We build servo-driven robot axes, and our motors turn too fast and too weakly to move the joints directly. We need an inline planetary gearbox to go between the motor and the joint; the motor is bought separately.

1. Volume is 1,500 a year. The factory cost aim is 450 US dollars each.
2. Ratio 80, output in line with the motor and turning the same way. The motor runs at 3,000 rpm, 4,500 at most.
3. Output torque is 260 Nm rated and 520 Nm in an emergency stop. Our drive limits it to that.
4. The output shaft also bears 2,100 N sideways at its middle and 1,050 N along its axis.
5. Life is 20,000 hours at rated torque and 3,000 rpm, without regreasing.
6. Backlash at the output is at most 15 arcmin.
7. Motor side: 130 mm square flange, 110 mm pilot up to 8 mm long, four M8 screws on a 145 mm circle, and a plain 24 k6 shaft reaching up to 58 mm from the motor face.
8. Joint side: 80 h7 pilot, 4 mm long; four M10 threads, 16 mm deep, on a 100 mm circle; a 25 h7 shaft, 50 mm long, starting 5 mm beyond the mounting face, with a DIN 6885 A key 8 x 7 x 40 set 5 mm from the tip and an M10 x 22 end thread.
9. No longer than 280 mm from motor face to shaft tip, no wider than the motor flange, and no heavier than 11 kg.
10. Protection IP54. The housing may reach 80 °C in steady work.
11. A fitter must be able to change the motor with hand tools without opening the greased gear space.

The designer's answer:

**Eighty to one in a 115 mm body**

At 3,000 rpm in, the output turns at 37.5 rpm, so 20,000 hours is 45 million output turns. If the train is 90% efficient, the motor gives 260 / 80 / 0.9 = 3.6 Nm, and 7.2 Nm in an emergency stop. The small end is easy. The last stage and the shaft bearings decide the design.

The M10 threads on the 100 mm circle set the body: at 115 mm there is 2.5 mm of wall outside them, and a larger body adds weight. Inside that I can fit a fixed ring of 72 teeth, module 1.25, with a pitch circle of 90 mm.

Two stages of about 9 to 1 would save a carrier. In this ring they need a 9-tooth sun with a core of only 8.1 mm. In an emergency stop the last sun carries 520 / 9 = 58 Nm, which twists that core at about 550 MPa. Widening the teeth doesn't help the core. I take three stages instead, 5 x 4 x 4, with suns of 18, 24 and 24 teeth and three planets in each stage.

Every stage runs in the same 72 teeth, so one ring serves all three and one broaching pass cuts it. Three separate rings would mean three sets of joints to centre and seal, and the cost aim rules that out. The sockets at the ring's ends are 94 mm across, just outside the tooth roots at 93.1, so the broach runs straight through.

Each output pin carries 260 / (3 x 0.030) = 2,900 N, half of it from each mesh. With 20 mm wide teeth, the output sun's flanks see 474 x √(1,444 / (20 x 30) x 2) = 1,040 MPa. Teeth 10 mm wide would see 1,470, close to what case-hardened steel stands, so the last stage gets 20 mm. The first two carry a sixteenth and a quarter of the torque and get 10 mm.

Suns and planets are 16MnCr5, hobbed and case-hardened. Grinding the flanks of twelve gears per unit is where the money would go, so I leave the flanks as hobbed and grind only bores, shanks and faces. The ring is 42CrMo4, toughened to 34 HRC before broaching and not quenched afterwards, so it doesn't warp.

**Carriers without bearings**

Each carrier is a single disc with its pins standing out on one side. A second disc on each would stiffen the pins but adds about 21 mm and three more bored plates. The pins don't need it: at rated torque the 16 mm output pin bends at 2,900 x 10.6 / 402 = 76 MPa. A head on each pin keeps the planet, its needle cage and a hard washer in place.

The first two carriers float. Their three planets centre them in the ring, which helps the planets share load and saves two bearings. Each carries the next sun on a stub spline, which is that sun's own teeth turned down to 30 mm, so one hobbing pass makes both. Thrust plates of spring steel separate the stages. A shim behind the first plate, 0.3 to 1.2 mm thick, sets the end float. It must always be fitted, because it also keeps the first planets off the rear housing.

**Holding the output shaft**

The side load acts 38.5 mm outside the outer bearing's load centre. Two 6007 ball bearings in the 41 mm available would have centres 27 mm apart, and the outer one would see 2,100 x (42.5 + 27) / 27 = 5,400 N. With a rating of about 16 kN that gives 26 million turns, or 11,500 hours. Spreading them 10 mm further still falls just short of 20,000 hours, before the axial load is counted, and their running clearance would let the overhung output carrier tilt.

I use two 32007 X tapered roller bearings, back to back on a 5 mm rib, with load centres 35 mm apart. The outer one sees 2,100 x (38.5 + 35) / 35 = 4,400 N. At a rating of about 40 kN that is some 1,500 million turns, which leaves room for preload and the axial load. A shim ground to the gauged size, under a circlip, sets the preload.

The housings are 6061-T6. In steel they would add nearly 5 kg and break the mass limit. But aluminium outgrows the bearing cups: 62 x 11.5e-6 x 70 = 0.05 mm between 20 and 90 °C. The cups are therefore pressed 0.05 mm tight into a warmed housing.

The shaft and its carrier disc are one piece of 42CrMo4. Turning it from 92 mm bar would take 6 kg of steel for a part of about 1.3 kg, so it starts as an upset forging.

**Keeping the ring from turning**

The ring must hold 79/80 of the output torque, 257 Nm. Eight M5 screws run through its wall from the rear housing into the front housing, at 8 kN each. The joint faces are degreased. Counting only 0.10, friction holds 8 x 8,000 x 0.052 x 0.10 = 333 Nm, enough for rated torque but not for the 514 Nm of an emergency stop. Four 6 mm coiled spring pins take the remaining 181 Nm, at 870 N each. Solid dowels pressed at both ends would need four pairs of holes to agree within hundredths. Coiled pins give where holes are out of line and still leave no play. The spigot alone then does the centring.

**The motor end**

A slit hub grips the plain motor shaft with one M6 screw, reached through a hole in the adapter's side that a silicone plug closes. Counting only 10 kN of screw force, it holds 0.1 x 10,000 x 0.024 = 24 Nm against 7.2. A sealed 6007 carries the hub and closes the gear space, so the motor comes off without disturbing the grease. An O-ring seals round that bearing, two more seal the ring's joints, and a 35 x 65 x 7 lip seal closes the output. There are no cables or sensors in the gearbox.

**Putting it together**

Cups go into the front housing, then the loaded output shaft, the outer cone, shim, circlip and seal. The ring drops over the planets with its spring pins. The middle and input carriers follow as finished units, each greased. The rear housing, already holding its bearing, hub and first sun, closes the stack, and the tie screws are tightened. The adapter covers their heads. The tooth ends have only a 0.5 mm chamfer to lead them in, so the stages are meshed by hand.

**Against the brief**

- Volume and cost: not costed; quotes at 1,500 a year must test the 450 dollars. The single broached ring, unground flanks, floating carriers and forged shaft serve the aim.
- Ratio, direction and speed: met; 5 x 4 x 4 = 80, same sense, and the 6007 stands about 7,500 rpm.
- Rated torque: to be tested. With the lean of the pins counted, the output sun's flanks bear an estimated 1,100 MPa and the ring's 650, against limits near 1,500 and 830. The full side load at 80 °C raises them to about 1,340 and 770, which leaves the ring little margin; if it pits, the last stage needs wider teeth.
- Emergency stop: to be tested. The shaft sees about 290 MPa shear taking only the 21 mm circle beside the keyway. The key, whose size is given, bears 41,600 / (32 x 3) = 433 MPa in the joint's hub. That is close to the yield point of C45, so it stays open: the key needs a harder steel, and the buyer has yet to say what the hub bears.
- Shaft loads: met; under both loads the bearings last an estimated 300 million turns against 45 million, and the shaft bends at only 2,100 x 25 / 1,534 = 34 MPa.
- Life: to be tested. The output needle cages are the shortest-lived, at an estimated 24,000 hours. Grease life isn't shown and must be worked out, the 6007's included.
- Backlash: to be tested. With 0.07, 0.10 and 0.12 mm in the meshes and 0.015 in the needles, the stages give 9.7 + 3.3 + 1.0 = 14 arcmin. That margin is thin, so planets are chosen in sets and every unit is gauged.
- Interfaces: met; the motor recess is 10 mm deep, the hub is open to 60 mm, and the rest is as given.
- Size and mass: met; 250.5 mm long of 280, 130 mm square like the flange, 9.5 kg of 11.
- IP54: to be tested.
- 80 °C: to be tested. At nominal sizes the cups keep only 0.05 - 62 x 11.5e-6 x 60 = 0.007 mm of grip, and heat also uses up some of the output mesh's clearance. The cups' own tolerance, 0.016 mm, can end that grip, so each seat must be bored to its cup. Whether the housing stays within 80 °C while a tenth of 1,134 W is lost in it must be calculated; it may need fins.
- Motor change: met, with a 5 mm key through the 8 mm hole, though the room round the clamp screw's head is narrow.

Two things the brief doesn't ask about: unground flanks will be noisier than ground ones, and the gears can be driven backwards, so a hanging load needs a brake on the motor. That brake comes off with the motor, so the fitter's instructions, which are still to be written and packed with each gearbox, must have the motor turned until the clamp screw faces its hole, and the load then securely propped, before that screw or the motor's screws are loosened.

design.py (build123d, millimetres) builds the pieces and their assembly, and ends with product, the parts list, where each made piece names the folder of its shop programs. Its other words: bodies: what moves as one, the first standing still; joins: how the copies of a body hold; joints: a tree, each at 0 in the pose drawn; flexible: thin and springy; couples: gears, screws, belts and cables; order: each copy with the way it comes from, and how far; show: about six seconds of the product at work; stands: false if it is held, hung or bolted down; mounted: what a wall, door or bench holds; planet: wheels on a carrier; part_of: the larger machine; carries: the load of its use; yearly: how many are made in a year; spec: the ratings, loads, sizes and flows of such a product; tools: tool points with their payload; tolerances: datums, sizes and fits that matter, by piece. Part 1 of 2:

FILE: design.py
"""Inline planetary servo gearbox, 120 frame: three spur stages, ratio 80, 260 N m.

Each piece is built about its own Z axis, +Z toward the output shaft and +X toward the key.
X_... are stations along the centre line, from the motor face.
"""
import math

from build123d import *

# ---- Outside
BODY_D = 115
FLANGE = 130
CORNER_D = 165
BACK_R = 110  # the adapter's back is a sphere
BACK_FILLET = 1
ADAPTER_L, REAR_L, RING_L, FRONT_L = 50, 16.5, 98, 31
PILOT_D, PILOT_L = 80 - 0.015, 4  # the middle of 80 h7
SHOULDER_L = 1
SHAFT_D, SHAFT_L = 25 - 0.01, 50  # the middle of 25 h7
SHAFT_FILLET = 0.5
KEY_W, KEY_H, KEY_L = 8, 7, 40  # DIN 6885 A
KEY_FROM_TIP, KEYWAY_DEPTH = 5, 4
KEYWAY_W = KEY_W - 0.03  # P9
ACCESS_D, ACCESS_MOUTH_D = 10, 12
X_CLAMP_SCREW, CLAMP_SCREW_OFFSET = 31, 16.5
EDGE, SMALL_EDGE, LEAD_IN = 0.5, 0.3, 1  # chamfers

AXIS_HEIGHT = FLANGE / 2
X_REAR = ADAPTER_L
X_RING = X_REAR + REAR_L
X_FRONT = X_RING + RING_L
X_FACE = X_FRONT + FRONT_L
X_SHOULDER = X_FACE + PILOT_L + SHOULDER_L
X_TIP = X_SHOULDER + SHAFT_L

# ---- Threads and fits
PITCH = {5: 0.8, 6: 1, 8: 1.25, 10: 1.5}  # ISO metric coarse
TAP_DRILL = {5: 4.2, 6: 5, 8: 6.8, 10: 8.5}
CLEARANCE = {5: 5.5, 6: 6.6}
HEAD = {5: (8.5, 4), 6: (10, 5)}  # ISO 4762: head diameter, key size
COUNTERBORE = {5: 9, 6: 11}
DRILL_POINT = 140
TAP_RUN_OUT = 3  # pitches of drilled hole under a thread
SPIGOT_PLAY = 0.05  # the inner cup swells the front spigot, which leaves 0.03 there
BEARING_GRIP = 0.012  # input bearing: k6 journal, M6 seat; O-ring and circlips hold it when the aluminium warms and lets go
CONE_GRIP, CUP_GRIP = 0.023, 0.05  # output bearings: m6 journal; the housing is warmed to take the cups, and grips them up to 90 C
PRESS, LONG_PIN_PRESS = 0.045, 0.055  # first sun and planet pins, which friction alone holds: shanks ground h6, in holes H7
SPLINE_PRESS = 0.03  # the other suns, ground, in broached splines

# ---- Standard faces
MOTOR_PILOT_D, MOTOR_PILOT_DEPTH = 110 + 0.03, 10  # the middle of 110 G7, for a 130 frame servo motor
MOTOR_PCD, MOTOR_M, MOTOR_THREAD_L = 145, 8, 22
MOTOR_SHAFT_D, X_MOTOR_SHAFT_END = 24 + 0.02, 60  # 24 G7, for a k6 shaft up to 58 long
MOUNT_PCD, MOUNT_M, MOUNT_THREAD_L = 100, 10, 16
END_M, END_THREAD_L, CENTRE_D, CENTRE_ANGLE = 10, 22, 11, 60  # end thread, with a seat for the lathe's centre
DIAGONAL = 45

# ---- Housing joints
SPIGOT_D, REAR_SPIGOT_L, REAR_SOCKET_DEPTH = 94, 5.5, 6  # the front spigot is as long as its bearing needs
ADAPTER_SPIGOT_D, ADAPTER_SPIGOT_L, ADAPTER_SOCKET_DEPTH = 72, 6, 6.5
TIE_M, TIE_L, TIE_COUNT, TIE_PCD = 5, 120, 8, 104  # through the ring's wall, 8 kN each on degreased faces
TIE_ANGLE = 180 / TIE_COUNT  # each hole lies under a tooth of the ring
TIE_HEAD_DEPTH, TIE_THREAD_L, TIE_BORE_D = 5.5, 13, 6.5
ADAPTER_M, ADAPTER_SCREW_L, ADAPTER_PCD = 6, 45, 84
X_ADAPTER_SCREW, ADAPTER_THREAD_L = 17, 14
DOWEL_D, DOWEL_L = 6, 16  # ISO 2338
DOWEL_REAM_DEPTH, DOWEL_DRILL_DEPTH, DOWEL_DRILL_D = 8.5, 9.5, 5.8
DOWEL_TIGHT_D, DOWEL_SLIP_D = 5.98, 6.07  # one dowel, sliding at one end, clocks each of the two rear joints
# The spigot centres the ring on the front housing. Coiled spring pins take the torque that friction leaves: they press at both ends,
# so the ring has no play under reversing torque, and they give where two holes are out of line.
SPRING_PIN_D, SPRING_PIN_L, SPRING_PIN_COUNT = 6, 16, 4  # ISO 8750, 6.25 to 6.5 across when free, in drilled holes 6 H12
SPRING_PIN_BORE, SPRING_PIN_END_D, SPRING_PIN_TAPER_L = 3.8, 5.5, 1.3
SPRING_PIN_GRIP = 0.04  # drawn this much over its hole; the rest of its free size is squeezed out
SPRING_PIN_DEPTH = 8.5
CORD, GLAND_W, GLAND_DEPTH = 2, 2.7, 1.5  # O-rings, squeezed a quarter
REAR_GLAND_AT, FRONT_GLAND_AT = 2.6, 4  # from the shoulder to the groove's middle
PLUG_L, ACCESS_THROUGH_D = 8, 8
PLUG_WALL, PLUG_TAPER, PLUG_BAND_D, PLUG_BAND = 2, 0.5, 10.6, (2.5, 6)  # the band is squeezed 0.3 a side

# ---- Bearings, both kinds 35 x 62, and their rings
BEARING_BORE, BEARING_D = 35, 62
BEARING_W = 14  # the input's ball bearing, 6007-2RS, with C3 clearance since both its rings sit tight
INNER_RING_D, OUTER_RING_BORE, SEAL_RECESS, RING_GAP = 44, 55, 0.5, 0.1
# The output runs in two tapered roller bearings 32007 X, back to back on a rib, with their load centres 35 apart.
# Under the rated side and end loads they last over 50,000 hours at 100 rpm, and the output planets shift
# 0.01 when cold and 0.04 at 80 C, of the 0.10 that their mesh allows.
CONE_W, CUP_W, CUP_BORE, CUP_ANGLE, CONE_RIB_D, CAGE_INSET = 18, 14, 50.5, 16.8, 49, 1
RIB_W, RIB_BORE = 5, 55  # both cages stand out past their cups into the rib's bore; a 32007 X wants 4 at least there (Ca)
ABUTMENT_D = 42
RELIEF_D, RELIEF_W = 34.4, 2  # run-out for the grinding wheel at a journal's shoulder
BORE_CLIP_T, BORE_GROOVE_D, BORE_GROOVE_W = 2, 65, 2.15  # DIN 472, 62 x 2
BORE_CLIP_BACK, BORE_CLIP_LUG = 5.5, 7.3
SHAFT_CLIP_T, SHAFT_GROOVE_D, SHAFT_GROOVE_W = 1.5, 33, 1.6  # DIN 471, 35 x 1.5
SHAFT_CLIP_BACK, SHAFT_CLIP_LUG = 3.9, 5.6
CLIP_EYE_D, CLIP_GAP = 2.5, 4
SHIM_D, SHIM_T = 45, 1  # DIN 988, ground to the gauged size, so that the circlip holds the cones at 0.05 of preload
SEAL_D, SEAL_W, SEAL_WALL, SEAL_GRIP, LIP_AT = 65, 7, 1.5, 0.2, 2  # the output's lip seal, in an H8 seat
SEAL_LAND_D = BEARING_BORE - 0.02  # 35 h8: the cones pass over it without scoring it
SEAT_D, CUP_SEAT_D = BEARING_D - BEARING_GRIP, BEARING_D - CUP_GRIP
JOURNAL_D, OUTPUT_JOURNAL_D = BEARING_BORE + BEARING_GRIP, BEARING_BORE + CONE_GRIP
X_INPUT_BEARING = X_REAR
X_HUB_CLIP = X_INPUT_BEARING + BEARING_W
X_SEAL = X_FACE + PILOT_L - SEAL_W
X_OUTPUT_CLIP = X_SEAL - SHAFT_CLIP_T
X_OUTER_BEARING = X_OUTPUT_CLIP - SHIM_T - CONE_W
X_RIB = X_OUTER_BEARING - RIB_W
X_INNER_BEARING = X_RIB - CONE_W

# ---- Gear train, stage by stage from the motor: 5 x 4 x 4
# It runs in 100 g of synthetic grease, which is no piece
MODULE, PRESSURE_ANGLE = 1.25, 20
RING_TEETH, PLANETS = 72, 3
SUN_TEETH = (18, 24, 24)
FACE_W = (10, 10, 20)  # at 260 N m the output sun's flanks bear about 1,100 MPa and the ring's 650
# Backlash is 0.12, 0.10 and 0.07 a mesh as hobbed: with the needles' play, 14 arcmin at the output.
# Each sun and planet may grow 0.01 a tooth in the quench; the ring is not quenched.
THINNING, PLANET_THINNING = 0.03, (0.09, 0.07, 0.04)  # off each tooth of ring and suns, and of the planets
RING_TIP_D = 88  # shortened tips clear the planets' root fillets
PLANET_PLAY, STAGE_FLOAT = 0.15, 0.15  # a planet's end play under its pin's head; from the heads to the thrust plate
# At 260 N m an output pin carries 2,900 N: it leans 0.013 over the face.
PIN_D, PIN_HEAD_D, PIN_HEAD_T = 16, 24, 1.5  # the head keeps planet, needles and washer on the carrier
SHORT_PIN_HOLE_D, LONG_PIN_HOLE_D = 11.97, PIN_D - LONG_PIN_PRESS  # reamed and fine-bored
SHORT_SHANK_D = SHORT_PIN_HOLE_D + PRESS
PIN_SHANK_D, PIN_FILLET = (SHORT_SHANK_D, SHORT_SHANK_D, PIN_D), 0.5  # short pins are pressed home to their shoulder, long pins to a floor
PIN_SHANK_L, PIN_VENT_D = (6.8, 6.8, 13.5), 12
NEEDLE_D, NEEDLES, NEEDLE_PLAY = 2, 16, 0.015  # needle cages K 16 x 20, on h5 pins in G6 bores
CAGE_T, CAGE_RIM, NEEDLE_END_PLAY = 1, 1, 0.2
WASHER_D, WASHER_BORE, WASHER_T = 24, 16.2, 0.5
PLATE_BORE, PLATE_T, PLATE_PLAY = 30.5, 0.8, 0.5  # a plate that turns is centred on the sun's spline, under its shoulder
FLOAT_SHIM_T = 0.5  # chosen from 0.3 to 1.2 for 0.2 to 0.5 of float; always fitted, as it keeps the first planets off the rear spigot
CARRIER_D, CARRIER_T = 85, 7
OUTPUT_DISC_D, OUTPUT_DISC_T, DISC_GAP = 92, 15, 0.5  # it turns in the ring's front socket
SPLINE_D, SPLINE_BORE = 30, 28.4  # the sun's own teeth, cut down to stubs; the carrier's teeth end outside their hobbed root fillets
SUN_SHANK_D = 14
SUN_GAP = 0.5  # a sun's teeth end this far from the next carrier, and its spline this far inside its own

STAGES = range(len(SUN_TEETH))
PLANET_TEETH = [(RING_TEETH - z) // 2 for z in SUN_TEETH]
STAGE_RATIO = [1 + RING_TEETH / z for z in SUN_TEETH]
PIN_CIRCLE_R = [MODULE * (s + p) / 2 for s, p in zip(SUN_TEETH, PLANET_TEETH)]
SUN_PHASE = [0 if p % 2 else 180 / s for s, p in zip(SUN_TEETH, PLANET_TEETH)]
PLANET_BORE = PIN_D + 2 * NEEDLE_D + NEEDLE_PLAY
RACE_L = [w + WASHER_T + PLANET_PLAY for w in FACE_W]
STACK = [race + PIN_HEAD_T + STAGE_FLOAT + PLATE_T for race in RACE_L]  # from a carrier back to the face behind its thrust plate
PLATE_D, SPLINE_L = CARRIER_D, PLATE_T + CARRIER_T - SUN_GAP
X_DISC = X_INNER_BEARING - DISC_GAP - OUTPUT_DISC_T
X_CARRIER = [X_DISC - sum(stack + CARRIER_T for stack in STACK[s + 1:]) for s in STAGES]
X_PLATE = [x - s for x, s in zip(X_CARRIER, STACK)]
X_FLOAT_SHIM = X_PLATE[0] - FLOAT_SHIM_T
X_PLANET = [x - WASHER_T - PLANET_PLAY / 2 - w for x, w in zip(X_CARRIER, FACE_W)]
FRONT_SPIGOT_L = X_FRONT - (X_RIB - CUP_W - LEAD_IN)
FRONT_SOCKET_DEPTH = X_FRONT - (X_DISC - DISC_GAP)

# ---- Input hub
X_HUB, X_HUB_END = 22, 69
CLAMP_D, CLAMP_L, CLAMP_BODY_L, SLIT_W = 48, 18, 24, 1.5
CLAMP_M, CLAMP_SCREW_L, CLAMP_SEAT = 6, 20, 7
BALANCE_D, BALANCE_DEPTH, BALANCE_R, BALANCE_ANGLES = 7, 15, 18, (185, 215)
HUB_L = X_HUB_END - X_HUB
SUN_SHANK_L = X_HUB_END - X_MOTOR_SHAFT_END
X_SUN = [X_HUB_END, X_PLATE[1] + PLATE_T, X_PLATE[2] + PLATE_T]
SUN_W = [c - SUN_GAP - x for c, x in zip(X_CARRIER, X_SUN)]


# ---- Sketch helpers
def polar(radius, degrees):
    return radius * math.cos(math.radians(degrees)), radius * math.sin(math.radians(degrees))


def bolt_circle(diameter, count, start=0):
    return [polar(diameter / 2, start + 360 * k / count) for k in range(count)]


def chamfered(corners):
    """(diameter, z) corners; a third number is the chamfer at that corner."""
    points = []
    for k, (d, z, *size) in enumerate(corners):
        if not size:
            points.append((d, z))
            continue
        for other in (corners[k - 1], corners[(k + 1) % len(corners)]):
            share = size[0] / math.hypot((other[0] - d) / 2, other[1] - z)
            points.append((d + (other[0] - d) * share, z + (other[1] - z) * share))
    return points


def half_section(corners):
    """The sketch that a turned piece is revolved from."""
    with BuildSketch(Plane.XZ) as sketch:
        with BuildLine():
            Polyline(*[(d / 2, z) for d, z in chamfered(corners)], close=True)
        make_face()
    return sketch.sketch


def groove(inner_d, outer_d, middle, width):
    return half_section([(inner_d, middle - width / 2), (outer_d, middle - width / 2), (outer_d, middle + width / 2), (inner_d, middle + width / 2)])


def point_length(d):
    return d / 2 / math.tan(math.radians(DRILL_POINT / 2))


def drilled_depth(m, length):
    return length + TAP_RUN_OUT * PITCH[m]


def blind_hole(d, depth, drill_d, drill_depth, edge):
    """A tapped or reamed hole with its chamfer and drill point, going down from z = 0."""
    with BuildPart() as hole:
        revolve(half_section([(0, 0), (d + 2 * edge, 0), (d, -edge), (d, -depth), (drill_d, -depth), (drill_d, -drill_depth), (0, -drill_depth - point_length(drill_d))]), Axis.Z)
    return hole.part


def tapped_hole(m, length):
    return blind_hole(m, length, TAP_DRILL[m], drilled_depth(m, length), SMALL_EDGE)


def dowel_hole(d):
    return blind_hole(d, DOWEL_REAM_DEPTH, DOWEL_DRILL_D, DOWEL_DRILL_DEPTH, SMALL_EDGE)


def spring_pin_hole():
    with BuildPart() as hole:
        revolve(half_section([(0, 0), (SPRING_PIN_D + 2 * SMALL_EDGE, 0), (SPRING_PIN_D, -SMALL_EDGE), (SPRING_PIN_D, -SPRING_PIN_DEPTH),
                              (0, -SPRING_PIN_DEPTH - point_length(SPRING_PIN_D))]), Axis.Z)
    return hole.part


def facing_down(points, z=0):
    return [Location((x, y, z), (180, 0, 0)) for x, y in points]


def facing_up(points, z=0):
    return [Location((x, y, z)) for x, y in points]


def inside_corner(part, d, z):
    """The round edge where diameter d meets the shoulder at z."""
    return part.edges().filter_by(GeomType.CIRCLE).filter_by(lambda edge: abs(2 * edge.radius - d) + abs(edge.arc_center.Z - z) < 0.001)


def tip_d(teeth):
    return MODULE * (teeth + 2)


def tooth_flank(teeth, foot_d, top_d, thinning, steps=5):
    """(radius, half the tooth's angle) up an involute flank."""
    alpha = math.radians(PRESSURE_ANGLE)
    base_d = MODULE * teeth * math.cos(alpha)
    half = (math.pi * MODULE / 2 - thinning) / (MODULE * teeth) + math.tan(alpha) - alpha
    diameters = [foot_d + (top_d - foot_d) * k / steps for k in range(steps + 1)]
    rolls = [math.acos(min(base_d / d, 1)) for d in diameters]
    return [(d / 2, math.degrees(half - math.tan(a) + a)) for d, a in zip(diameters, rolls)]


def toothed(teeth, flank, root_d, crest_d, phase=0):
    """A wheel's outline: flanks joined by arcs through the roots and crests."""
    (foot_r, foot), (top_r, top), step = flank[0], flank[-1], 360 / teeth
    with BuildSketch() as sketch:
        with BuildLine():
            for a in (phase + k * step for k in range(teeth)):
                Spline(*[polar(r, a - half) for r, half in flank])
                ThreePointArc(polar(top_r, a - top), polar(crest_d / 2, a), polar(top_r, a + top))
                Spline(*[polar(r, a + half) for r, half in reversed(flank)])
                ThreePointArc(polar(foot_r, a + foot), polar(root_d / 2, a + step / 2), polar(foot_r, a + step - foot))
        make_face()
    return sketch.sketch


def spur_outline(teeth, thinning):
    root_d = MODULE * (teeth - 2.5)
    return toothed(teeth, tooth_flank(teeth, root_d + 0.8 * MODULE, tip_d(teeth), thinning), root_d, tip_d(teeth))


RING_ROOT_D = MODULE * (RING_TEETH + 2.5)
RING_FLANK = tooth_flank(RING_TEETH, RING_TIP_D, tip_d(RING_TEETH) + 0.1, -THINNING)
SPLINE_FLANK = tooth_flank(SUN_TEETH[1], SPLINE_BORE, SPLINE_D, THINNING)
TIE_HOLES = bolt_circle(TIE_PCD, TIE_COUNT, TIE_ANGLE)
REAR_DOWEL = [polar(TIE_PCD / 2, DIAGONAL)]
SPRING_PIN_HOLES = bolt_circle(TIE_PCD, SPRING_PIN_COUNT)
ADAPTER_HOLES = bolt_circle(ADAPTER_PCD, 4, DIAGONAL)
ADAPTER_DOWEL = [polar(ADAPTER_PCD / 2, 180)]
MOTOR_HOLES = bolt_circle(MOTOR_PCD, 4, DIAGONAL)
MOUNT_HOLES = bolt_circle(MOUNT_PCD, 4, DIAGONAL)
PIN_HOLES = [bolt_circle(2 * r, PLANETS) for r in PIN_CIRCLE_R]
BALANCE_HOLES = [polar(BALANCE_R, a) for a in BALANCE_ANGLES]

# The adapter's back: a sphere about the axis, and the fillet that blends it into the body.
FILLET_CENTRE = (BODY_D / 2 + BACK_FILLET, ADAPTER_L)
BACK_CENTRE = FILLET_CENTRE[1] - math.sqrt((BACK_R + BACK_FILLET) ** 2 - FILLET_CENTRE[0] ** 2)
BACK_START = (CORNER_D / 2, BACK_CENTRE + math.sqrt(BACK_R ** 2 - (CORNER_D / 2) ** 2))
BACK_END = (FILLET_CENTRE[0] * BACK_R / (BACK_R + BACK_FILLET), BACK_CENTRE + (FILLET_CENTRE[1] - BACK_CENTRE) * BACK_R / (BACK_R + BACK_FILLET))


# ---- Housing
def make_motor_adapter():
    socket = ADAPTER_L - ADAPTER_SOCKET_DEPTH
    with BuildPart() as adapter:
        with BuildSketch(Plane.XZ):
            with BuildLine():
                Polyline((BODY_D / 2, ADAPTER_L), (0, ADAPTER_L), (0, 0), (CORNER_D / 2, 0), BACK_START)
                RadiusArc(BACK_START, BACK_END, -BACK_R)
                RadiusArc(BACK_END, (BODY_D / 2, ADAPTER_L), BACK_FILLET)
            make_face()
        revolve(axis=Axis.Z)
        with BuildSketch():
            Rectangle(FLANGE, FLANGE)
        extrude(amount=ADAPTER_L, mode=Mode.INTERSECT)
        chamfer(adapter.faces().sort_by(Axis.Z)[0].edges(), EDGE)
        # Motor recess, room for the clamp, and the socket for the rear housing
        revolve(half_section([(0, 0), (MOTOR_PILOT_D + 2 * EDGE, 0), (MOTOR_PILOT_D, EDGE), (MOTOR_PILOT_D, MOTOR_PILOT_DEPTH),
                              (BEARING_D, MOTOR_PILOT_DEPTH, EDGE), (BEARING_D, socket), (ADAPTER_SPIGOT_D, socket),
                              (ADAPTER_SPIGOT_D, ADAPTER_L - EDGE), (ADAPTER_SPIGOT_D + 2 * EDGE, ADAPTER_L), (0, ADAPTER_L)]), Axis.Z, mode=Mode.SUBTRACT)
        with Locations(*facing_down(MOTOR_HOLES)):
            add(tapped_hole(MOTOR_M, MOTOR_THREAD_L), mode=Mode.SUBTRACT)
        with Locations(*facing_down(ADAPTER_HOLES, MOTOR_PILOT_DEPTH)):
            CounterBoreHole(CLEARANCE[ADAPTER_M] / 2, COUNTERBORE[ADAPTER_M] / 2, X_ADAPTER_SCREW - MOTOR_PILOT_DEPTH)
        with Locations(*facing_up(ADAPTER_DOWEL, ADAPTER_L)):
            add(dowel_hole(DOWEL_TIGHT_D), mode=Mode.SUBTRACT)
        # Access to the clamp screw, with a step that the plug stops on
        with Locations(Location((CLAMP_SCREW_OFFSET, -FLANGE / 2, X_CLAMP_SCREW), (90, 0, 0))):
            CounterSinkHole(ACCESS_D / 2, ACCESS_MOUTH_D / 2, PLUG_L, 90)
            Hole(ACCESS_THROUGH_D / 2, FLANGE / 2)
    return adapter.part


REAR_END = REAR_L + REAR_SPIGOT_L
REAR_PLATE_SEAT = X_FLOAT_SHIM - X_REAR
REAR_CLIP_GROOVES = (-BORE_GROOVE_W / 2, BEARING_W + BORE_GROOVE_W / 2)


def make_rear_housing():
    spigot, nose = SPIGOT_D - SPIGOT_PLAY, ADAPTER_SPIGOT_D - SPIGOT_PLAY
    with BuildPart() as housing:
        revolve(half_section([(SEAT_D, -ADAPTER_SPIGOT_L, EDGE), (nose, -ADAPTER_SPIGOT_L, EDGE), (nose, 0), (BODY_D, 0), (BODY_D, REAR_L, EDGE),
                              (spigot, REAR_L), (spigot, REAR_END, EDGE), (PLATE_D + PLATE_PLAY, REAR_END, SMALL_EDGE),
                              (PLATE_D + PLATE_PLAY, REAR_PLATE_SEAT), (SEAT_D, REAR_PLATE_SEAT, EDGE)]), Axis.Z)
        for middle in REAR_CLIP_GROOVES:
            revolve(groove(BEARING_BORE, BORE_GROOVE_D, middle, BORE_GROOVE_W), Axis.Z, mode=Mode.SUBTRACT)
        revolve(groove(BEARING_BORE, BEARING_D + 2 * GLAND_DEPTH, BEARING_W / 2, GLAND_W), Axis.Z, mode=Mode.SUBTRACT)
        revolve(groove(SPIGOT_D - 2 * GLAND_DEPTH, BODY_D, REAR_L + REAR_GLAND_AT, GLAND_W), Axis.Z, mode=Mode.SUBTRACT)
        with Locations(*facing_down(TIE_HOLES)):
            CounterBoreHole(CLEARANCE[TIE_M] / 2, COUNTERBORE[TIE_M] / 2, TIE_HEAD_DEPTH)
        with Locations(*facing_down(ADAPTER_HOLES)):
            add(tapped_hole(ADAPTER_M, ADAPTER_THREAD_L), mode=Mode.SUBTRACT)
        with Locations(*facing_down(ADAPTER_DOWEL), *facing_up(REAR_DOWEL, REAR_L)):
            add(dowel_hole(DOWEL_SLIP_D), mode=Mode.SUBTRACT)
    return housing.part


TEETH_END = RING_L - FRONT_SOCKET_DEPTH


def make_ring_gear():
    """One length of teeth for all three stages, with a socket at each end."""
    bore = RING_TIP_D - 2 * EDGE
    with BuildPart() as ring:
        revolve(half_section([(SPIGOT_D, 0, LEAD_IN), (BODY_D, 0, EDGE), (BODY_D, RING_L, EDGE), (SPIGOT_D, RING_L, LEAD_IN), (SPIGOT_D, TEETH_END),
                              (bore, TEETH_END, LEAD_IN), (bore, REAR_SOCKET_DEPTH, LEAD_IN), (SPIGOT_D, REAR_SOCKET_DEPTH)]), Axis.Z)
        extrude(toothed(RING_TEETH, RING_FLANK, RING_TIP_D, RING_ROOT_D), amount=RING_L, mode=Mode.SUBTRACT)
        with Locations(*facing_up(TIE_HOLES, RING_L)):
            Hole(TIE_BORE_D / 2)
        with Locations(*facing_down(REAR_DOWEL)):
            add(dowel_hole(DOWEL_TIGHT_D), mode=Mode.SUBTRACT)
        with Locations(*facing_up(SPRING_PIN_HOLES, RING_L)):
            add(spring_pin_hole(), mode=Mode.SUBTRACT)
    return ring.part


FRONT_END = FRONT_L + PILOT_L
FRONT_RIB, FRONT_CUP_SEAT, FRONT_SEAL_SEAT = X_RIB - X_FRONT, X_OUTER_BEARING - X_FRONT, X_SEAL - X_FRONT


def make_front_housing():
    spigot = SPIGOT_D - SPIGOT_PLAY
    with BuildPart() as housing:
        revolve(half_section([(CUP_SEAT_D, -FRONT_SPIGOT_L, LEAD_IN), (spigot, -FRONT_SPIGOT_L, LEAD_IN), (spigot, 0), (BODY_D, 0, EDGE), (BODY_D, FRONT_L, SMALL_EDGE),
                              (PILOT_D, FRONT_L), (PILOT_D, FRONT_END, EDGE), (SEAL_D, FRONT_END, EDGE), (SEAL_D, FRONT_SEAL_SEAT), (CUP_SEAT_D, FRONT_SEAL_SEAT, EDGE),
                              (CUP_SEAT_D, FRONT_CUP_SEAT), (RIB_BORE, FRONT_CUP_SEAT), (RIB_BORE, FRONT_RIB), (CUP_SEAT_D, FRONT_RIB)]), Axis.Z)
        revolve(groove(SPIGOT_D - 2 * GLAND_DEPTH, BODY_D, -FRONT_GLAND_AT, GLAND_W), Axis.Z, mode=Mode.SUBTRACT)
        with Locations(*facing_up(MOUNT_HOLES, FRONT_L)):
            add(tapped_hole(MOUNT_M, MOUNT_THREAD_L), mode=Mode.SUBTRACT)
        with Locations(*facing_down(TIE_HOLES)):
            add(tapped_hole(TIE_M, TIE_THREAD_L), mode=Mode.SUBTRACT)
        with Locations(*facing_down(SPRING_PIN_HOLES)):
            add(spring_pin_hole(), mode=Mode.SUBTRACT)
    return housing.part


PLUG_HOLLOW = [(ACCESS_D - 2 * PLUG_WALL, -PLUG_L), (ACCESS_D - 2 * PLUG_WALL - PLUG_TAPER, -PLUG_WALL), (0, -PLUG_WALL)]


def make_access_plug():
    """A soft cup with a sealing band, flush with the flat; a blade in the hole's chamfer lifts it out."""
    with BuildPart() as plug:
        revolve(half_section([(0, 0), (ACCESS_D, 0), *[(PLUG_BAND_D, -z) for z in PLUG_BAND],
                              (ACCESS_D - 2 * SMALL_EDGE, -PLUG_L), *PLUG_HOLLOW]), Axis.Z)
    return plug.part


# ---- Drive
OUTPUT_L = X_TIP - X_DISC
OUTPUT_ABUTMENT = X_INNER_BEARING - X_DISC
OUTPUT_SHOULDER = X_SHOULDER - X_DISC
OUTPUT_GROOVE = X_OUTPUT_CLIP + SHAFT_CLIP_T - SHAFT_GROOVE_W / 2 - X_DISC
KEY_MIDDLE = OUTPUT_L - KEY_FROM_TIP - KEY_L / 2
KEY_FLOOR = SHAFT_D / 2 - KEYWAY_DEPTH


def make_output_shaft():
    with BuildPart() as shaft:
        revolve(half_section([(0, 0), (OUTPUT_DISC_D, 0, EDGE), (OUTPUT_DISC_D, OUTPUT_DISC_T, EDGE), (ABUTMENT_D, OUTPUT_DISC_T), (ABUTMENT_D, OUTPUT_ABUTMENT),
                              (OUTPUT_JOURNAL_D, OUTPUT_ABUTMENT), (OUTPUT_JOURNAL_D, OUTPUT_GROOVE), (SEAL_LAND_D, OUTPUT_GROOVE),
                              (SEAL_LAND_D, OUTPUT_SHOULDER, EDGE), (SHAFT_D, OUTPUT_SHOULDER), (SHAFT_D, OUTPUT_L, LEAD_IN), (0, OUTPUT_L)]), Axis.Z)
        fillet(inside_corner(shaft, SHAFT_D, OUTPUT_SHOULDER), SHAFT_FILLET)
        revolve(groove(SHAFT_GROOVE_D, ABUTMENT_D, OUTPUT_GROOVE, SHAFT_GROOVE_W), Axis.Z, mode=Mode.SUBTRACT)
        revolve(groove(RELIEF_D, ABUTMENT_D, OUTPUT_ABUTMENT + RELIEF_W / 2, RELIEF_W), Axis.Z, mode=Mode.SUBTRACT)
        with BuildSketch(Plane.YZ.offset(KEY_FLOOR)):
            with Locations((0, KEY_MIDDLE)):
                SlotOverall(KEY_L, KEYWAY_W, rotation=90)
        extrude(amount=KEY_H, mode=Mode.SUBTRACT)
        with Locations((0, 0, OUTPUT_L)):
            add(blind_hole(END_M, END_THREAD_L, TAP_DRILL[END_M], drilled_depth(END_M, END_THREAD_L), SMALL_EDGE), mode=Mode.SUBTRACT)
            CounterSinkHole(END_M / 2, CENTRE_D / 2, END_THREAD_L, CENTRE_ANGLE)
        with Locations(*facing_down(PIN_HOLES[2])):
            CounterSinkHole(LONG_PIN_HOLE_D / 2, LONG_PIN_HOLE_D / 2 + SMALL_EDGE, PIN_SHANK_L[2], 90)
            Hole(PIN_VENT_D / 2, OUTPUT_DISC_T)
    return shaft.part


HUB_ABUTMENT = X_INPUT_BEARING - X_HUB
HUB_GROOVE = X_HUB_CLIP + SHAFT_GROOVE_W / 2 - X_HUB
HUB_BORE_DEPTH = X_MOTOR_SHAFT_END - X_HUB
HUB_SCREW = X_CLAMP_SCREW - X_HUB


def make_input_hub():
    with BuildPart() as hub:
        revolve(half_section([(MOTOR_SHAFT_D, 0, LEAD_IN), (CLAMP_D, 0, EDGE), (CLAMP_D, CLAMP_BODY_L, EDGE), (ABUTMENT_D, CLAMP_BODY_L), (ABUTMENT_D, HUB_ABUTMENT),
                              (JOURNAL_D, HUB_ABUTMENT), (JOURNAL_D, HUB_L, LEAD_IN), (SUN_SHANK_D, HUB_L, EDGE),
                              (SUN_SHANK_D, HUB_BORE_DEPTH), (MOTOR_SHAFT_D, HUB_BORE_DEPTH)]), Axis.Z)
        revolve(groove(SHAFT_GROOVE_D, ABUTMENT_D, HUB_GROOVE, SHAFT_GROOVE_W), Axis.Z, mode=Mode.SUBTRACT)
        revolve(groove(RELIEF_D, ABUTMENT_D, HUB_ABUTMENT + RELIEF_W / 2, RELIEF_W), Axis.Z, mode=Mode.SUBTRACT)
        # The cross slit frees half of the clamp, and the radial slit lets the screw draw it shut
        with BuildSketch(Plane.XY.offset(CLAMP_L)):
            with Locations((0, -SLIT_W / 2)):
                Rectangle(2 * CLAMP_D, CLAMP_D, align=(Align.CENTER, Align.MIN))
        extrude(amount=SLIT_W, mode=Mode.SUBTRACT)
        with BuildSketch():
            Rectangle(CLAMP_D, SLIT_W, align=(Align.MIN, Align.CENTER))
        extrude(amount=CLAMP_L, mode=Mode.SUBTRACT)
        # The screw's head sits in a notch that is open to the rim
        with BuildSketch(Plane.XZ.offset(CLAMP_SEAT)):
            with Locations((CLAMP_SCREW_OFFSET + CLAMP_D / 4, HUB_SCREW)):
                SlotCenterToCenter(CLAMP_D / 2, COUNTERBORE[CLAMP_M])
        extrude(amount=CLAMP_D / 2, mode=Mode.SUBTRACT)
        with Locations(Location((CLAMP_SCREW_OFFSET, -CLAMP_SEAT, HUB_SCREW), (90, 0, 0))):
            Hole(CLEARANCE[CLAMP_M] / 2, CLAMP_SEAT)
            Hole(CLAMP_M / 2, CLAMP_D)
        with Locations(*facing_down(BALANCE_HOLES)):
            add(balance_hole(), mode=Mode.SUBTRACT)
    return hub.part


def balance_hole():
    with BuildPart() as hole:
        revolve(half_section([(0, 0), (BALANCE_D, 0), (BALANCE_D, -BALANCE_DEPTH), (0, -BALANCE_DEPTH - point_length(BALANCE_D))]), Axis.Z)
    return hole.part


def sun_blank(stage):
    """Corners of a sun before its teeth are cut; z = 0 is the shoulder that it is pressed home to."""
    shank_d, shank_l = (SPLINE_D + SPLINE_PRESS, SPLINE_L) if stage else (SUN_SHANK_D + PRESS, SUN_SHANK_L)
    top = tip_d(SUN_TEETH[stage])
    return [(0, -shank_l), (shank_d, -shank_l, EDGE), (shank_d, 0), (top, 0), (top, SUN_W[stage], EDGE), (0, SUN_W[stage])]


def planet_blank(stage):
    top, width = tip_d(PLANET_TEETH[stage]), FACE_W[stage]
    return [(PLANET_BORE, 0, SMALL_EDGE), (top, 0, EDGE), (top, width, EDGE), (PLANET_BORE, width, SMALL_EDGE)]


def gear(blank, teeth, thinning=THINNING):
    """A turned blank with its tooth spaces cut right through."""
    with BuildPart() as wheel:
        revolve(half_section(blank), Axis.Z)
        extrude(spur_outline(teeth, thinning), amount=RING_L, both=True, mode=Mode.INTERSECT)
    return wheel.part


def make_input_sun():
    with BuildPart() as sun:
        add(gear(sun_blank(0), SUN_TEETH[0]))
        fillet(sun.edges().filter_by(GeomType.CIRCLE).filter_by_position(Axis.Z, 0, 0).sort_by(SortBy.LENGTH)[-1], SHAFT_FILLET)
    return sun.part


def make_middle_sun():
    return gear(sun_blank(1), SUN_TEETH[1])


def make_output_sun():
    return gear(sun_blank(2), SUN_TEETH[2])


def make_input_planet():
    return gear(planet_blank(0), PLANET_TEETH[0], PLANET_THINNING[0])


def make_middle_planet():
    return gear(planet_blank(1), PLANET_TEETH[1], PLANET_THINNING[1])


def make_output_planet():
    return gear(planet_blank(2), PLANET_TEETH[2], PLANET_THINNING[2])


def carrier(stage):
    """A floating disc: three pins on its motor side, the next stage's sun in its splined bore."""
    with BuildPart() as disc:
        with BuildSketch():
            Circle(CARRIER_D / 2)
        extrude(amount=CARRIER_T)
        chamfer(disc.edges().filter_by(GeomType.CIRCLE), EDGE)
        extrude(toothed(SUN_TEETH[stage + 1], SPLINE_FLANK, SPLINE_BORE, SPLINE_D, SUN_PHASE[stage + 1]), amount=CARRIER_T, mode=Mode.SUBTRACT)
        revolve(half_section([(0, CARRIER_T), (SPLINE_BORE + 2 * EDGE, CARRIER_T), (0, CARRIER_T - SPLINE_BORE / 2 - EDGE)]), Axis.Z, mode=Mode.SUBTRACT)
        with Locations(*facing_down(PIN_HOLES[stage])):
            CounterSinkHole(SHORT_PIN_HOLE_D / 2, SHORT_PIN_HOLE_D / 2 + PIN_FILLET, CARRIER_T, 90)
    return disc.part


def make_input_carrier():
    return carrier(0)


def make_middle_carrier():
    return carrier(1)


def planet_pin(stage):
    """Head, raceway and shank; z = 0 is the carrier's face."""
    shank_d, shank_l, under_head = PIN_SHANK_D[stage], PIN_SHANK_L[stage], -RACE_L[stage]
    top, shoulder = under_head - PIN_HEAD_T, [(PIN_D, 0, SMALL_EDGE), (shank_d, 0)] if shank_d < PIN_D else []
    with BuildPart() as pin:
        revolve(half_section([(0, top), (PIN_HEAD_D, top, SMALL_EDGE), (PIN_HEAD_D, under_head), (PIN_D, under_head), *shoulder, (shank_d, shank_l, EDGE), (0, shank_l)]), Axis.Z)
        fillet(inside_corner(pin, PIN_D, under_head) + inside_corner(pin, shank_d, 0), PIN_FILLET)
    return pin.part


def make_short_pin():
    return planet_pin(0)


def make_long_pin():
    return planet_pin(2)


def flat_ring(bore, d, thickness):
    with BuildPart() as ring:
        with BuildSketch():
            Circle(d / 2)
            Circle(bore / 2, mode=Mode.SUBTRACT)
        extrude(amount=thickness)
    return ring.part


def make_planet_washer():
    return flat_ring(WASHER_BORE, WASHER_D, WASHER_T)


def make_thrust_plate():
    return flat_ring(PLATE_BORE, PLATE_D, PLATE_T)


def make_float_shim():
    return flat_ring(PLATE_BORE, PLATE_D, FLOAT_SHIM_T)


# ---- Bought parts
def make_needle_set(stage):
    """Needles in their cage, which keeps them when it is handled."""
    pitch_r, width = (PIN_D + NEEDLE_D) / 2, FACE_W[stage] - NEEDLE_END_PLAY
    with BuildPart() as needles:
        add(flat_ring(2 * pitch_r - CAGE_T, 2 * pitch_r + CAGE_T, width))
        with BuildSketch(Plane.XY.offset(CAGE_RIM)):
            with PolarLocations(pitch_r, NEEDLES):
                Circle(NEEDLE_D / 2)
        extrude(amount=width - 2 * CAGE_RIM)
    return needles.part


def raceway_d(z):
    """Of a tapered bearing's cup, from its back face."""
    return CUP_BORE + 2 * z * math.tan(math.radians(CUP_ANGLE))


def make_bearing_cup():
    with BuildPart() as cup:
        revolve(half_section([(CUP_BORE, 0), (BEARING_D, 0, LEAD_IN), (BEARING_D, CUP_W, SMALL_EDGE), (raceway_d(CUP_W), CUP_W)]), Axis.Z)
    return cup.part


def make_bearing_cone():
    """With its rollers and cage."""
    with BuildPart() as cone:
        revolve(half_section([(BEARING_BORE, 0, SMALL_EDGE), (INNER_RING_D, 0), (INNER_RING_D, CAGE_INSET), *[(raceway_d(z) - RING_GAP, z) for z in (CAGE_INSET, CUP_W)],
                              (CONE_RIB_D, CONE_W - CAGE_INSET), (CONE_RIB_D, CONE_W), (BEARING_BORE, CONE_W, LEAD_IN)]), Axis.Z)
    return cone.part


def make_shaft_seal():
    """Its open side and sealing lip face the grease, its dust lip the outside."""
    outside, lip, back, web = SEAL_D + SEAL_GRIP, BEARING_BORE - SEAL_GRIP, BEARING_BORE + 4 * SEAL_WALL, SEAL_W - SEAL_WALL
    with BuildPart() as seal:
        revolve(half_section([(SEAL_D - 2 * SEAL_WALL, 0), (outside, 0, EDGE), (outside, SEAL_W, SMALL_EDGE), (lip, SEAL_W), (BEARING_BORE + SEAL_WALL, web), (lip, LIP_AT),
                              (BEARING_BORE + SEAL_WALL, LIP_AT / 2), (back, LIP_AT / 2), (back, web), (SEAL_D - 2 * SEAL_WALL, web)]), Axis.Z)
    return seal.part


def make_bearing_inner_ring():
    with BuildPart() as ring:
        revolve(half_section([(BEARING_BORE, 0, LEAD_IN), (INNER_RING_D, 0), (INNER_RING_D, BEARING_W), (BEARING_BORE, BEARING_W, LEAD_IN)]), Axis.Z)
    return ring.part


def make_bearing_outer_ring():
    """With its balls and both seals."""
    lip, far = INNER_RING_D + RING_GAP, BEARING_W - SEAL_RECESS
    with BuildPart() as ring:
        revolve(half_section([(lip, SEAL_RECESS), (OUTER_RING_BORE, SEAL_RECESS), (OUTER_RING_BORE, 0), (BEARING_D, 0, EDGE), (BEARING_D, BEARING_W, EDGE),
                              (OUTER_RING_BORE, BEARING_W), (OUTER_RING_BORE, far), (lip, far)]), Axis.Z)
    return ring.part


def circlip(groove_d, back, lug, thickness, side):
    """A tapered ring as it sits in its groove. side: 1 on a shaft, -1 in a bore."""
    seat, taper = groove_d / 2, back / 4
    eye_y = (CLIP_GAP + lug) / 2
    eye_x = math.sqrt((seat + side * (lug - CLIP_EYE_D)) ** 2 - eye_y ** 2)
    with BuildPart() as clip:
        with BuildSketch():
            Circle(max(seat, seat + side * lug))
            Circle(min(seat, seat + side * lug), mode=Mode.SUBTRACT)
            Rectangle(groove_d, CLIP_GAP + 2 * lug, align=(Align.MIN, Align.CENTER), mode=Mode.INTERSECT)
            add(tapered_band(seat, seat + side * (back - taper), -side * taper))
            Rectangle(groove_d, CLIP_GAP, align=(Align.MIN, Align.CENTER), mode=Mode.SUBTRACT)
            with Locations((eye_x, eye_y), (eye_x, -eye_y)):
                Circle(CLIP_EYE_D / 2, mode=Mode.SUBTRACT)
        extrude(amount=thickness)
    return clip.part


def tapered_band(seat_r, free_r, shift):
    outer, inner = sorted([(seat_r, 0), (free_r, shift)], reverse=True)
    with BuildSketch() as band:
        with Locations((outer[1], 0)):
            Circle(outer[0])
        with Locations((inner[1], 0)):
            Circle(inner[0], mode=Mode.SUBTRACT)
    return band.sketch


def make_bore_circlip():
    return circlip(BORE_GROOVE_D, BORE_CLIP_BACK, BORE_CLIP_LUG, BORE_CLIP_T, -1)


def make_shaft_circlip():
    return circlip(SHAFT_GROOVE_D, SHAFT_CLIP_BACK, SHAFT_CLIP_LUG, SHAFT_CLIP_T, 1)


def make_shim():
    return flat_ring(BEARING_BORE + RING_GAP, SHIM_D, SHIM_T)


def make_o_ring(bore):
    with BuildPart() as ring:
        Torus((bore + CORD) / 2, CORD / 2)
    return ring.part


def make_cap_screw(m, length):
    head_d, key = HEAD[m]
    with BuildPart() as screw:
        revolve(half_section([(0, -length), (m, -length, m / 10), (m, 0), (head_d, 0), (head_d, m, m / 10), (0, m)]), Axis.Z)
        with BuildSketch(Plane.XY.offset(m)):
            RegularPolygon(key / 2, 6, major_radius=False)
        extrude(amount=-0.55 * m, mode=Mode.SUBTRACT)
    return screw.part


def make_dowel():
    with BuildPart() as dowel:
        with BuildSketch():
            Circle(DOWEL_D / 2)
        extrude(amount=DOWEL_L)
        chamfer(dowel.edges().filter_by(GeomType.CIRCLE), DOWEL_D / 10)
    return dowel.part


def make_spring_pin():
    d = SPRING_PIN_D + SPRING_PIN_GRIP
    with BuildPart() as pin:
        revolve(half_section([(SPRING_PIN_BORE, 0), (SPRING_PIN_END_D, 0), (d, SPRING_PIN_TAPER_L), (d, SPRING_PIN_L - SPRING_PIN_TAPER_L),
                              (SPRING_PIN_END_D, SPRING_PIN_L), (SPRING_PIN_BORE, SPRING_PIN_L)]), Axis.Z)
    return pin.part


def make_key():
    with BuildPart() as key:
        with BuildSketch():
            SlotOverall(KEY_L, KEY_W)
        extrude(amount=KEY_H)
        chamfer(key.faces().sort_by(Axis.Z)[0].edges(), SMALL_EDGE)
    return key.part


# ---- Places
def at(x, point=(0, 0), turn=0):
    """A piece's Z along the centre line, its origin at station x and at point across."""
    return Location((x, 0, AXIS_HEIGHT), (0, 90, 0)) * Location((*point, 0), (0, 0, turn))


def round_carrier(stage, x):
    return [at(x, point, 360 * k / PLANETS) for k, point in enumerate(PIN_HOLES[stage])]


def spot(x, point=(0, 0)):
    return list(at(x, point).position)

HEAD_TO_MOTOR, HEAD_TO_SIDE = Rot(180, 0, 0), Rot(90, 0, 0)
SEAT_O_RING_BORE = round(BEARING_D + 2 * GLAND_DEPTH - 2 * CORD)
SPIGOT_O_RING_BORE = round(SPIGOT_D - 2 * GLAND_DEPTH)
OUTPUT_BEARINGS = (at(X_RIB) * HEAD_TO_MOTOR, at(X_OUTER_BEARING))
X_TIE_HEAD = X_REAR + TIE_HEAD_DEPTH

if __name__ == "__main__":
    cup, cone = make_bearing_cup(), make_bearing_cone()
    bore_circlip, shaft_circlip, dowel, spring_pin = make_bore_circlip(), make_shaft_circlip(), make_dowel(), make_spring_pin()
    tie_screw, adapter_screw = make_cap_screw(TIE_M, TIE_L), make_cap_screw(ADAPTER_M, ADAPTER_SCREW_L)
    spigot_o_ring = make_o_ring(SPIGOT_O_RING_BORE)
    planets = make_input_planet(), make_middle_planet(), make_output_planet()
    short_pin, long_pin, washer, plate = make_short_pin(), make_long_pin(), make_planet_washer(), make_thrust_plate()
    short_needles, long_needles = make_needle_set(0), make_needle_set(2)
    assembly = Compound(children=[
        at(0) * make_motor_adapter(),  # Motor adapter-1
        at(X_REAR) * make_rear_housing(),  # Rear housing-1
        at(X_RING) * make_ring_gear(),  # Ring gear-1
        at(X_FRONT) * make_front_housing(),  # Front housing-1
        at(X_HUB) * make_input_hub(),  # Input hub-1
        at(X_SUN[0], turn=SUN_PHASE[0]) * make_input_sun(),  # Input sun-1
        at(X_CARRIER[0]) * make_input_carrier(),  # Input carrier-1
        at(X_SUN[1], turn=SUN_PHASE[1]) * make_middle_sun(),  # Middle sun-1
        at(X_CARRIER[1]) * make_middle_carrier(),  # Middle carrier-1
        at(X_SUN[2], turn=SUN_PHASE[2]) * make_output_sun(),  # Output sun-1
        at(X_DISC) * make_output_shaft(),  # Output shaft-1
        *[place * planets[0] for place in round_carrier(0, X_PLANET[0])],  # Input planet
        *[place * planets[1] for place in round_carrier(1, X_PLANET[1])],  # Middle planet
        *[place * planets[2] for place in round_carrier(2, X_PLANET[2])],  # Output planet
        *[place * short_pin for s in (0, 1) for place in round_carrier(s, X_CARRIER[s])],  # Short pin
        *[place * long_pin for place in round_carrier(2, X_CARRIER[2])],  # Long pin
        *[place * short_needles for s in (0, 1) for place in round_carrier(s, X_PLANET[s] + NEEDLE_END_PLAY / 2)],  # Short needle set
        *[place * long_needles for place in round_carrier(2, X_PLANET[2] + NEEDLE_END_PLAY / 2)],  # Long needle set
        *[place * washer for s in STAGES for place in round_carrier(s, X_CARRIER[s] - WASHER_T)],  # Planet washer
        *[at(x) * plate for x in X_PLATE],  # Thrust plate
        at(X_INPUT_BEARING) * make_bearing_outer_ring(),  # Bearing outer ring-1
        at(X_INPUT_BEARING) * make_bearing_inner_ring(),  # Bearing inner ring-1
        *[place * cup for place in OUTPUT_BEARINGS],  # Bearing cup
        *[place * cone for place in OUTPUT_BEARINGS],  # Bearing cone
        *[at(x) * bore_circlip for x in (X_INPUT_BEARING - BORE_CLIP_T, X_HUB_CLIP)],  # Bore circlip
        *[at(x, turn=90) * shaft_circlip for x in (X_HUB_CLIP, X_OUTPUT_CLIP)],  # Shaft circlip
        at(X_OUTPUT_CLIP - SHIM_T) * make_shim(),  # Bearing shim-1
        at(X_FLOAT_SHIM) * make_float_shim(),  # Float shim-1
        at(X_SEAL) * make_shaft_seal(),  # Shaft seal-1
        at(X_INPUT_BEARING + BEARING_W / 2) * make_o_ring(SEAT_O_RING_BORE),  # Seat O-ring-1
        *[at(x) * spigot_o_ring for x in (X_RING + REAR_GLAND_AT, X_FRONT - FRONT_GLAND_AT)],  # Spigot O-ring
        *[at(x - DOWEL_L / 2, point) * dowel for x, points in ((X_RING, REAR_DOWEL), (X_REAR, ADAPTER_DOWEL)) for point in points],  # Dowel
        *[at(X_FRONT - SPRING_PIN_L / 2, point) * spring_pin for point in SPRING_PIN_HOLES],  # Spring pin
        *[at(X_TIE_HEAD, point) * HEAD_TO_MOTOR * tie_screw for point in TIE_HOLES],  # Tie screw
        *[at(X_ADAPTER_SCREW, point) * HEAD_TO_MOTOR * adapter_screw for point in ADAPTER_HOLES],  # Adapter screw
        at(X_CLAMP_SCREW, (CLAMP_SCREW_OFFSET, -CLAMP_SEAT)) * HEAD_TO_SIDE * make_cap_screw(CLAMP_M, CLAMP_SCREW_L),  # Clamp screw-1
        at(X_CLAMP_SCREW, (CLAMP_SCREW_OFFSET, -FLANGE / 2)) * HEAD_TO_SIDE * make_access_plug(),  # Access plug-1
        at(X_DISC + KEY_MIDDLE, (KEY_FLOOR, 0)) * Rot(0, 90, 0) * make_key(),  # Key-1
    ])


# ---- The product
def copies(name, first, count=1):
    return [f"{name}-{first + k}" for k in range(count)]


def made(name, material, finish):
    return {name: {"folder": name.lower().replace(" ", "_"), "material": material, "finish": finish}}


ALUMINIUM, TOUGH_STEEL = "aluminium 6061-T6", "alloy steel 42CrMo4"
GEAR_STEEL, BEARING_STEEL = "case-hardening steel 16MnCr5", "bearing steel 100Cr6"
ALONG, TO_MOTOR = [1, 0, 0], [-1, 0, 0]
STAGE_NAMES = ("Input", "Middle", "Output")
SHAFTS = ("input", "input carrier", "middle carrier", "output")  # stage s is driven by SHAFTS[s] and drives SHAFTS[s + 1]
CARRIERS = ("Input carrier-1", "Middle carrier-1", "Output shaft-1")
SUNS = [f"{name} sun-1" for name in STAGE_NAMES]
PLANET_COPIES = [copies(f"{name} planet", 1, PLANETS) for name in STAGE_NAMES]
PINS = (copies("Short pin", 1, PLANETS), copies("Short pin", 1 + PLANETS, PLANETS), copies("Long pin", 1, PLANETS))
NEEDLE_SETS = [[name.replace("pin", "needle set") for name in names] for names in PINS]
WASHERS = [copies("Planet washer", 1 + s * PLANETS, PLANETS) for s in STAGES]
ON_CARRIER = [[CARRIERS[s], *PINS[s], *NEEDLE_SETS[s], *WASHERS[s]] for s in STAGES]
REAR_DOWEL_COPY, ADAPTER_DOWEL_COPY = copies("Dowel", 1, 2)
SPRING_PINS = copies("Spring pin", 1, SPRING_PIN_COUNT)
PLANET_JOINTS = [(s, k, f"{STAGE_NAMES[s].lower()} planet {k + 1}") for s in STAGES for k in range(PLANETS)]
RATIO, EFFICIENCY = math.prod(STAGE_RATIO), 0.9
RATED_TORQUE, STOP_TORQUE, RADIAL_LOAD, AXIAL_LOAD = 260, 520, 2100, 1050  # N m and N, at the output
MID_SHAFT = spot(X_TIP - SHAFT_L / 2)


def put(names, way, travel):
    return {"put": names if isinstance(names, list) else [names], "from": way, "travel": travel}


def load_planets(s):
    """Each pin stands on its head and takes cage, planet and washer; then it is pressed into the carrier."""
    steps = []
    for pin, *parts in zip(PINS[s], NEEDLE_SETS[s], PLANET_COPIES[s], WASHERS[s]):
        steps += [{"group": f"loaded {pin}", "steps": [{"put": [pin]}, *[put(part, ALONG, 45) for part in parts]]}, put(f"@loaded {pin}", TO_MOTOR, 25)]
    return steps


def carrier_set(s):
    return {"group": SHAFTS[s + 1], "steps": [{"put": [CARRIERS[s]]}, *load_planets(s), put(f"Thrust plate-{s + 2}", ALONG, 10), put(SUNS[s + 1], ALONG, 20)]}


product = {
    "name": "Inline planetary servo gearbox, 120 frame, three stages, ratio 80",
    "yearly": 1500,
    "pieces": {
        **made("Motor adapter", ALUMINIUM, "aluminium"),
        **made("Rear housing", ALUMINIUM, "aluminium"),
        **made("Front housing", ALUMINIUM, "aluminium"),
        **made("Ring gear", TOUGH_STEEL, "bright zinc"),
        # The 42CrMo4 pieces are toughened to 30 HRC (the ring to 34) before they are cut, the output shaft after forging
        **made("Output shaft", TOUGH_STEEL, "ground steel"),
        **made("Input hub", TOUGH_STEEL, "blackened steel"),
        **made("Input carrier", TOUGH_STEEL, "steel"),
        **made("Middle carrier", TOUGH_STEEL, "steel"),
        **made("Input sun", GEAR_STEEL, "steel"),
        **made("Middle sun", GEAR_STEEL, "steel"),
        **made("Output sun", GEAR_STEEL, "steel"),
        **made("Input planet", GEAR_STEEL, "steel"),
        **made("Middle planet", GEAR_STEEL, "steel"),
        **made("Output planet", GEAR_STEEL, "steel"),
        **made("Short pin", BEARING_STEEL, "steel"),
        **made("Long pin", BEARING_STEEL, "steel"),
        **made("Planet washer", "spring steel", "steel"),
        **made("Thrust plate", "spring steel", "steel"),
        **made("Float shim", "spring steel", "steel"),
        **made("Access plug", "silicone", "#e4e6ea plastic"),
        "Short needle set": {"bought": "needle roller and cage assembly K 16 x 20 x 10", "material": BEARING_STEEL, "finish": "steel", "grams": 6},
        "Long needle set": {"bought": "needle roller and cage assembly K 16 x 20 x 20", "material": BEARING_STEEL, "finish": "steel", "grams": 12},
        "Bearing cup": {"bought": "tapered roller bearing 32007 X 35 x 62 x 18", "material": BEARING_STEEL, "finish": "steel", "grams": 75},
        "Bearing cone": {"bought": "tapered roller bearing 32007 X 35 x 62 x 18", "material": BEARING_STEEL, "finish": "steel", "grams": 150},
        "Shaft seal": {"bought": "rotary shaft seal with dust lip, TC 35 x 65 x 7", "material": "rubber NBR", "finish": "black rubber", "grams": 22},
        "Bearing outer ring": {"bought": "ball bearing 6007-2RS C3 35 x 62 x 14", "material": BEARING_STEEL, "finish": "steel", "grams": 105},
        "Bearing inner ring": {"bought": "ball bearing 6007-2RS C3 35 x 62 x 14", "material": BEARING_STEEL, "finish": "steel", "grams": 50},
        "Bore circlip": {"bought": "circlip DIN 472 62 x 2", "material": "spring steel", "finish": "blackened steel", "grams": 11, "flexible": True},
        "Shaft circlip": {"bought": "circlip DIN 471 35 x 1.5", "material": "spring steel", "finish": "blackened steel", "grams": 4, "flexible": True},
        "Bearing shim": {"bought": "shim ring DIN 988 35 x 45 x 1", "material": "steel DC01", "finish": "steel", "grams": 5},
        "Seat O-ring": {"bought": f"ORING {SEAT_O_RING_BORE}x{CORD}", "material": "rubber NBR"},
        "Spigot O-ring": {"bought": f"ORING {SPIGOT_O_RING_BORE}x{CORD}", "material": "rubber NBR"},
        "Dowel": {"bought": f"ISO2338 {DOWEL_D}x{DOWEL_L}"},
        "Spring pin": {"bought": f"coiled spring pin ISO 8750 {SPRING_PIN_D} x {SPRING_PIN_L}", "material": "spring steel", "finish": "blackened steel", "grams": 2},
        # All screws are class 12.9 with a locking patch (DIN 267-28); the tie screws are a long trade size, threaded at the end only
        "Tie screw": {"bought": f"ISO4762 M{TIE_M}x{TIE_L}", "finish": "blackened steel"},
        "Adapter screw": {"bought": f"ISO4762 M{ADAPTER_M}x{ADAPTER_SCREW_L}", "finish": "blackened steel"},
        "Clamp screw": {"bought": f"ISO4762 M{CLAMP_M}x{CLAMP_SCREW_L}", "finish": "blackened steel"},
        "Key": {"bought": "parallel key DIN 6885 A 8 x 7 x 40", "material": "steel C45", "finish": "steel", "grams": 17},
    },
    # Needle cages roll, and washers and the first thrust plate turn freely; each is listed with the body that it lies on
    "bodies": {
        "housing": ["Front housing-1"],
        "input": ["Input hub-1", SUNS[0], "Clamp screw-1", "Bearing inner ring-1", "Shaft circlip-1"],
        "input carrier": [*ON_CARRIER[0], SUNS[1], "Thrust plate-2"],
        "middle carrier": [*ON_CARRIER[1], SUNS[2], "Thrust plate-3"],
        "output": [*ON_CARRIER[2], "Key-1", *copies("Bearing cone", 1, 2), "Bearing shim-1", "Shaft circlip-2"],
        **{name: [PLANET_COPIES[s][k]] for s, k, name in PLANET_JOINTS},
    },
    "joins": [
        *[[name, CARRIERS[s], "press"] for s in STAGES for name in PINS[s]],
        *[[sun, seat, "press"] for sun, seat in zip(SUNS, ("Input hub-1", *CARRIERS))],
        ["Bearing inner ring-1", "Input hub-1", "press"],
        ["Bearing outer ring-1", "Rear housing-1", "press"],
        *[[name, "Output shaft-1", "press"] for name in copies("Bearing cone", 1, 2)],
        *[[name, "Front housing-1", "press"] for name in (*copies("Bearing cup", 1, 2), "Shaft seal-1", *SPRING_PINS)],
        # Circlips are set with pliers and spring into their grooves
        *[[name, "Rear housing-1", "snap"] for name in copies("Bore circlip", 1, 2)],
        ["Shaft circlip-1", "Input hub-1", "snap"],
        ["Shaft circlip-2", "Output shaft-1", "snap"],
        *[[name, "Ring gear-1", "press"] for name in (REAR_DOWEL_COPY, *SPRING_PINS)],
        [ADAPTER_DOWEL_COPY, "Motor adapter-1", "press"],
        ["Key-1", "Output shaft-1", "press"],
        ["Access plug-1", "Motor adapter-1", "press"],
    ],
    # The input and middle carriers have no bearing in the housing: their three planets centre them in the ring
    "joints": [
        *[{"name": name, "type": "hinge", "on": "housing", "moves": name, "at": spot(x), "axis": ALONG}
          for name, x in zip(SHAFTS, (X_INPUT_BEARING + BEARING_W / 2, X_CARRIER[0], X_CARRIER[1], X_RIB + RIB_W / 2))],
        *[{"name": name, "type": "hinge", "on": SHAFTS[s + 1], "moves": name, "at": spot(X_PLANET[s] + FACE_W[s] / 2, PIN_HOLES[s][k]), "axis": ALONG}
          for s, k, name in PLANET_JOINTS],
    ],
    "couples": [
        *[{"follows": SHAFTS[s + 1], "drive": SHAFTS[s], "ratio": 1 / STAGE_RATIO[s], "between": [PLANET_COPIES[s][0], SUNS[s]], "planet": True} for s in STAGES],
        *[{"follows": name, "drive": SHAFTS[s + 1], "ratio": -RING_TEETH / PLANET_TEETH[s], "between": [PLANET_COPIES[s][k], "Ring gear-1"], "planet": True}
          for s, k, name in PLANET_JOINTS],
    ],
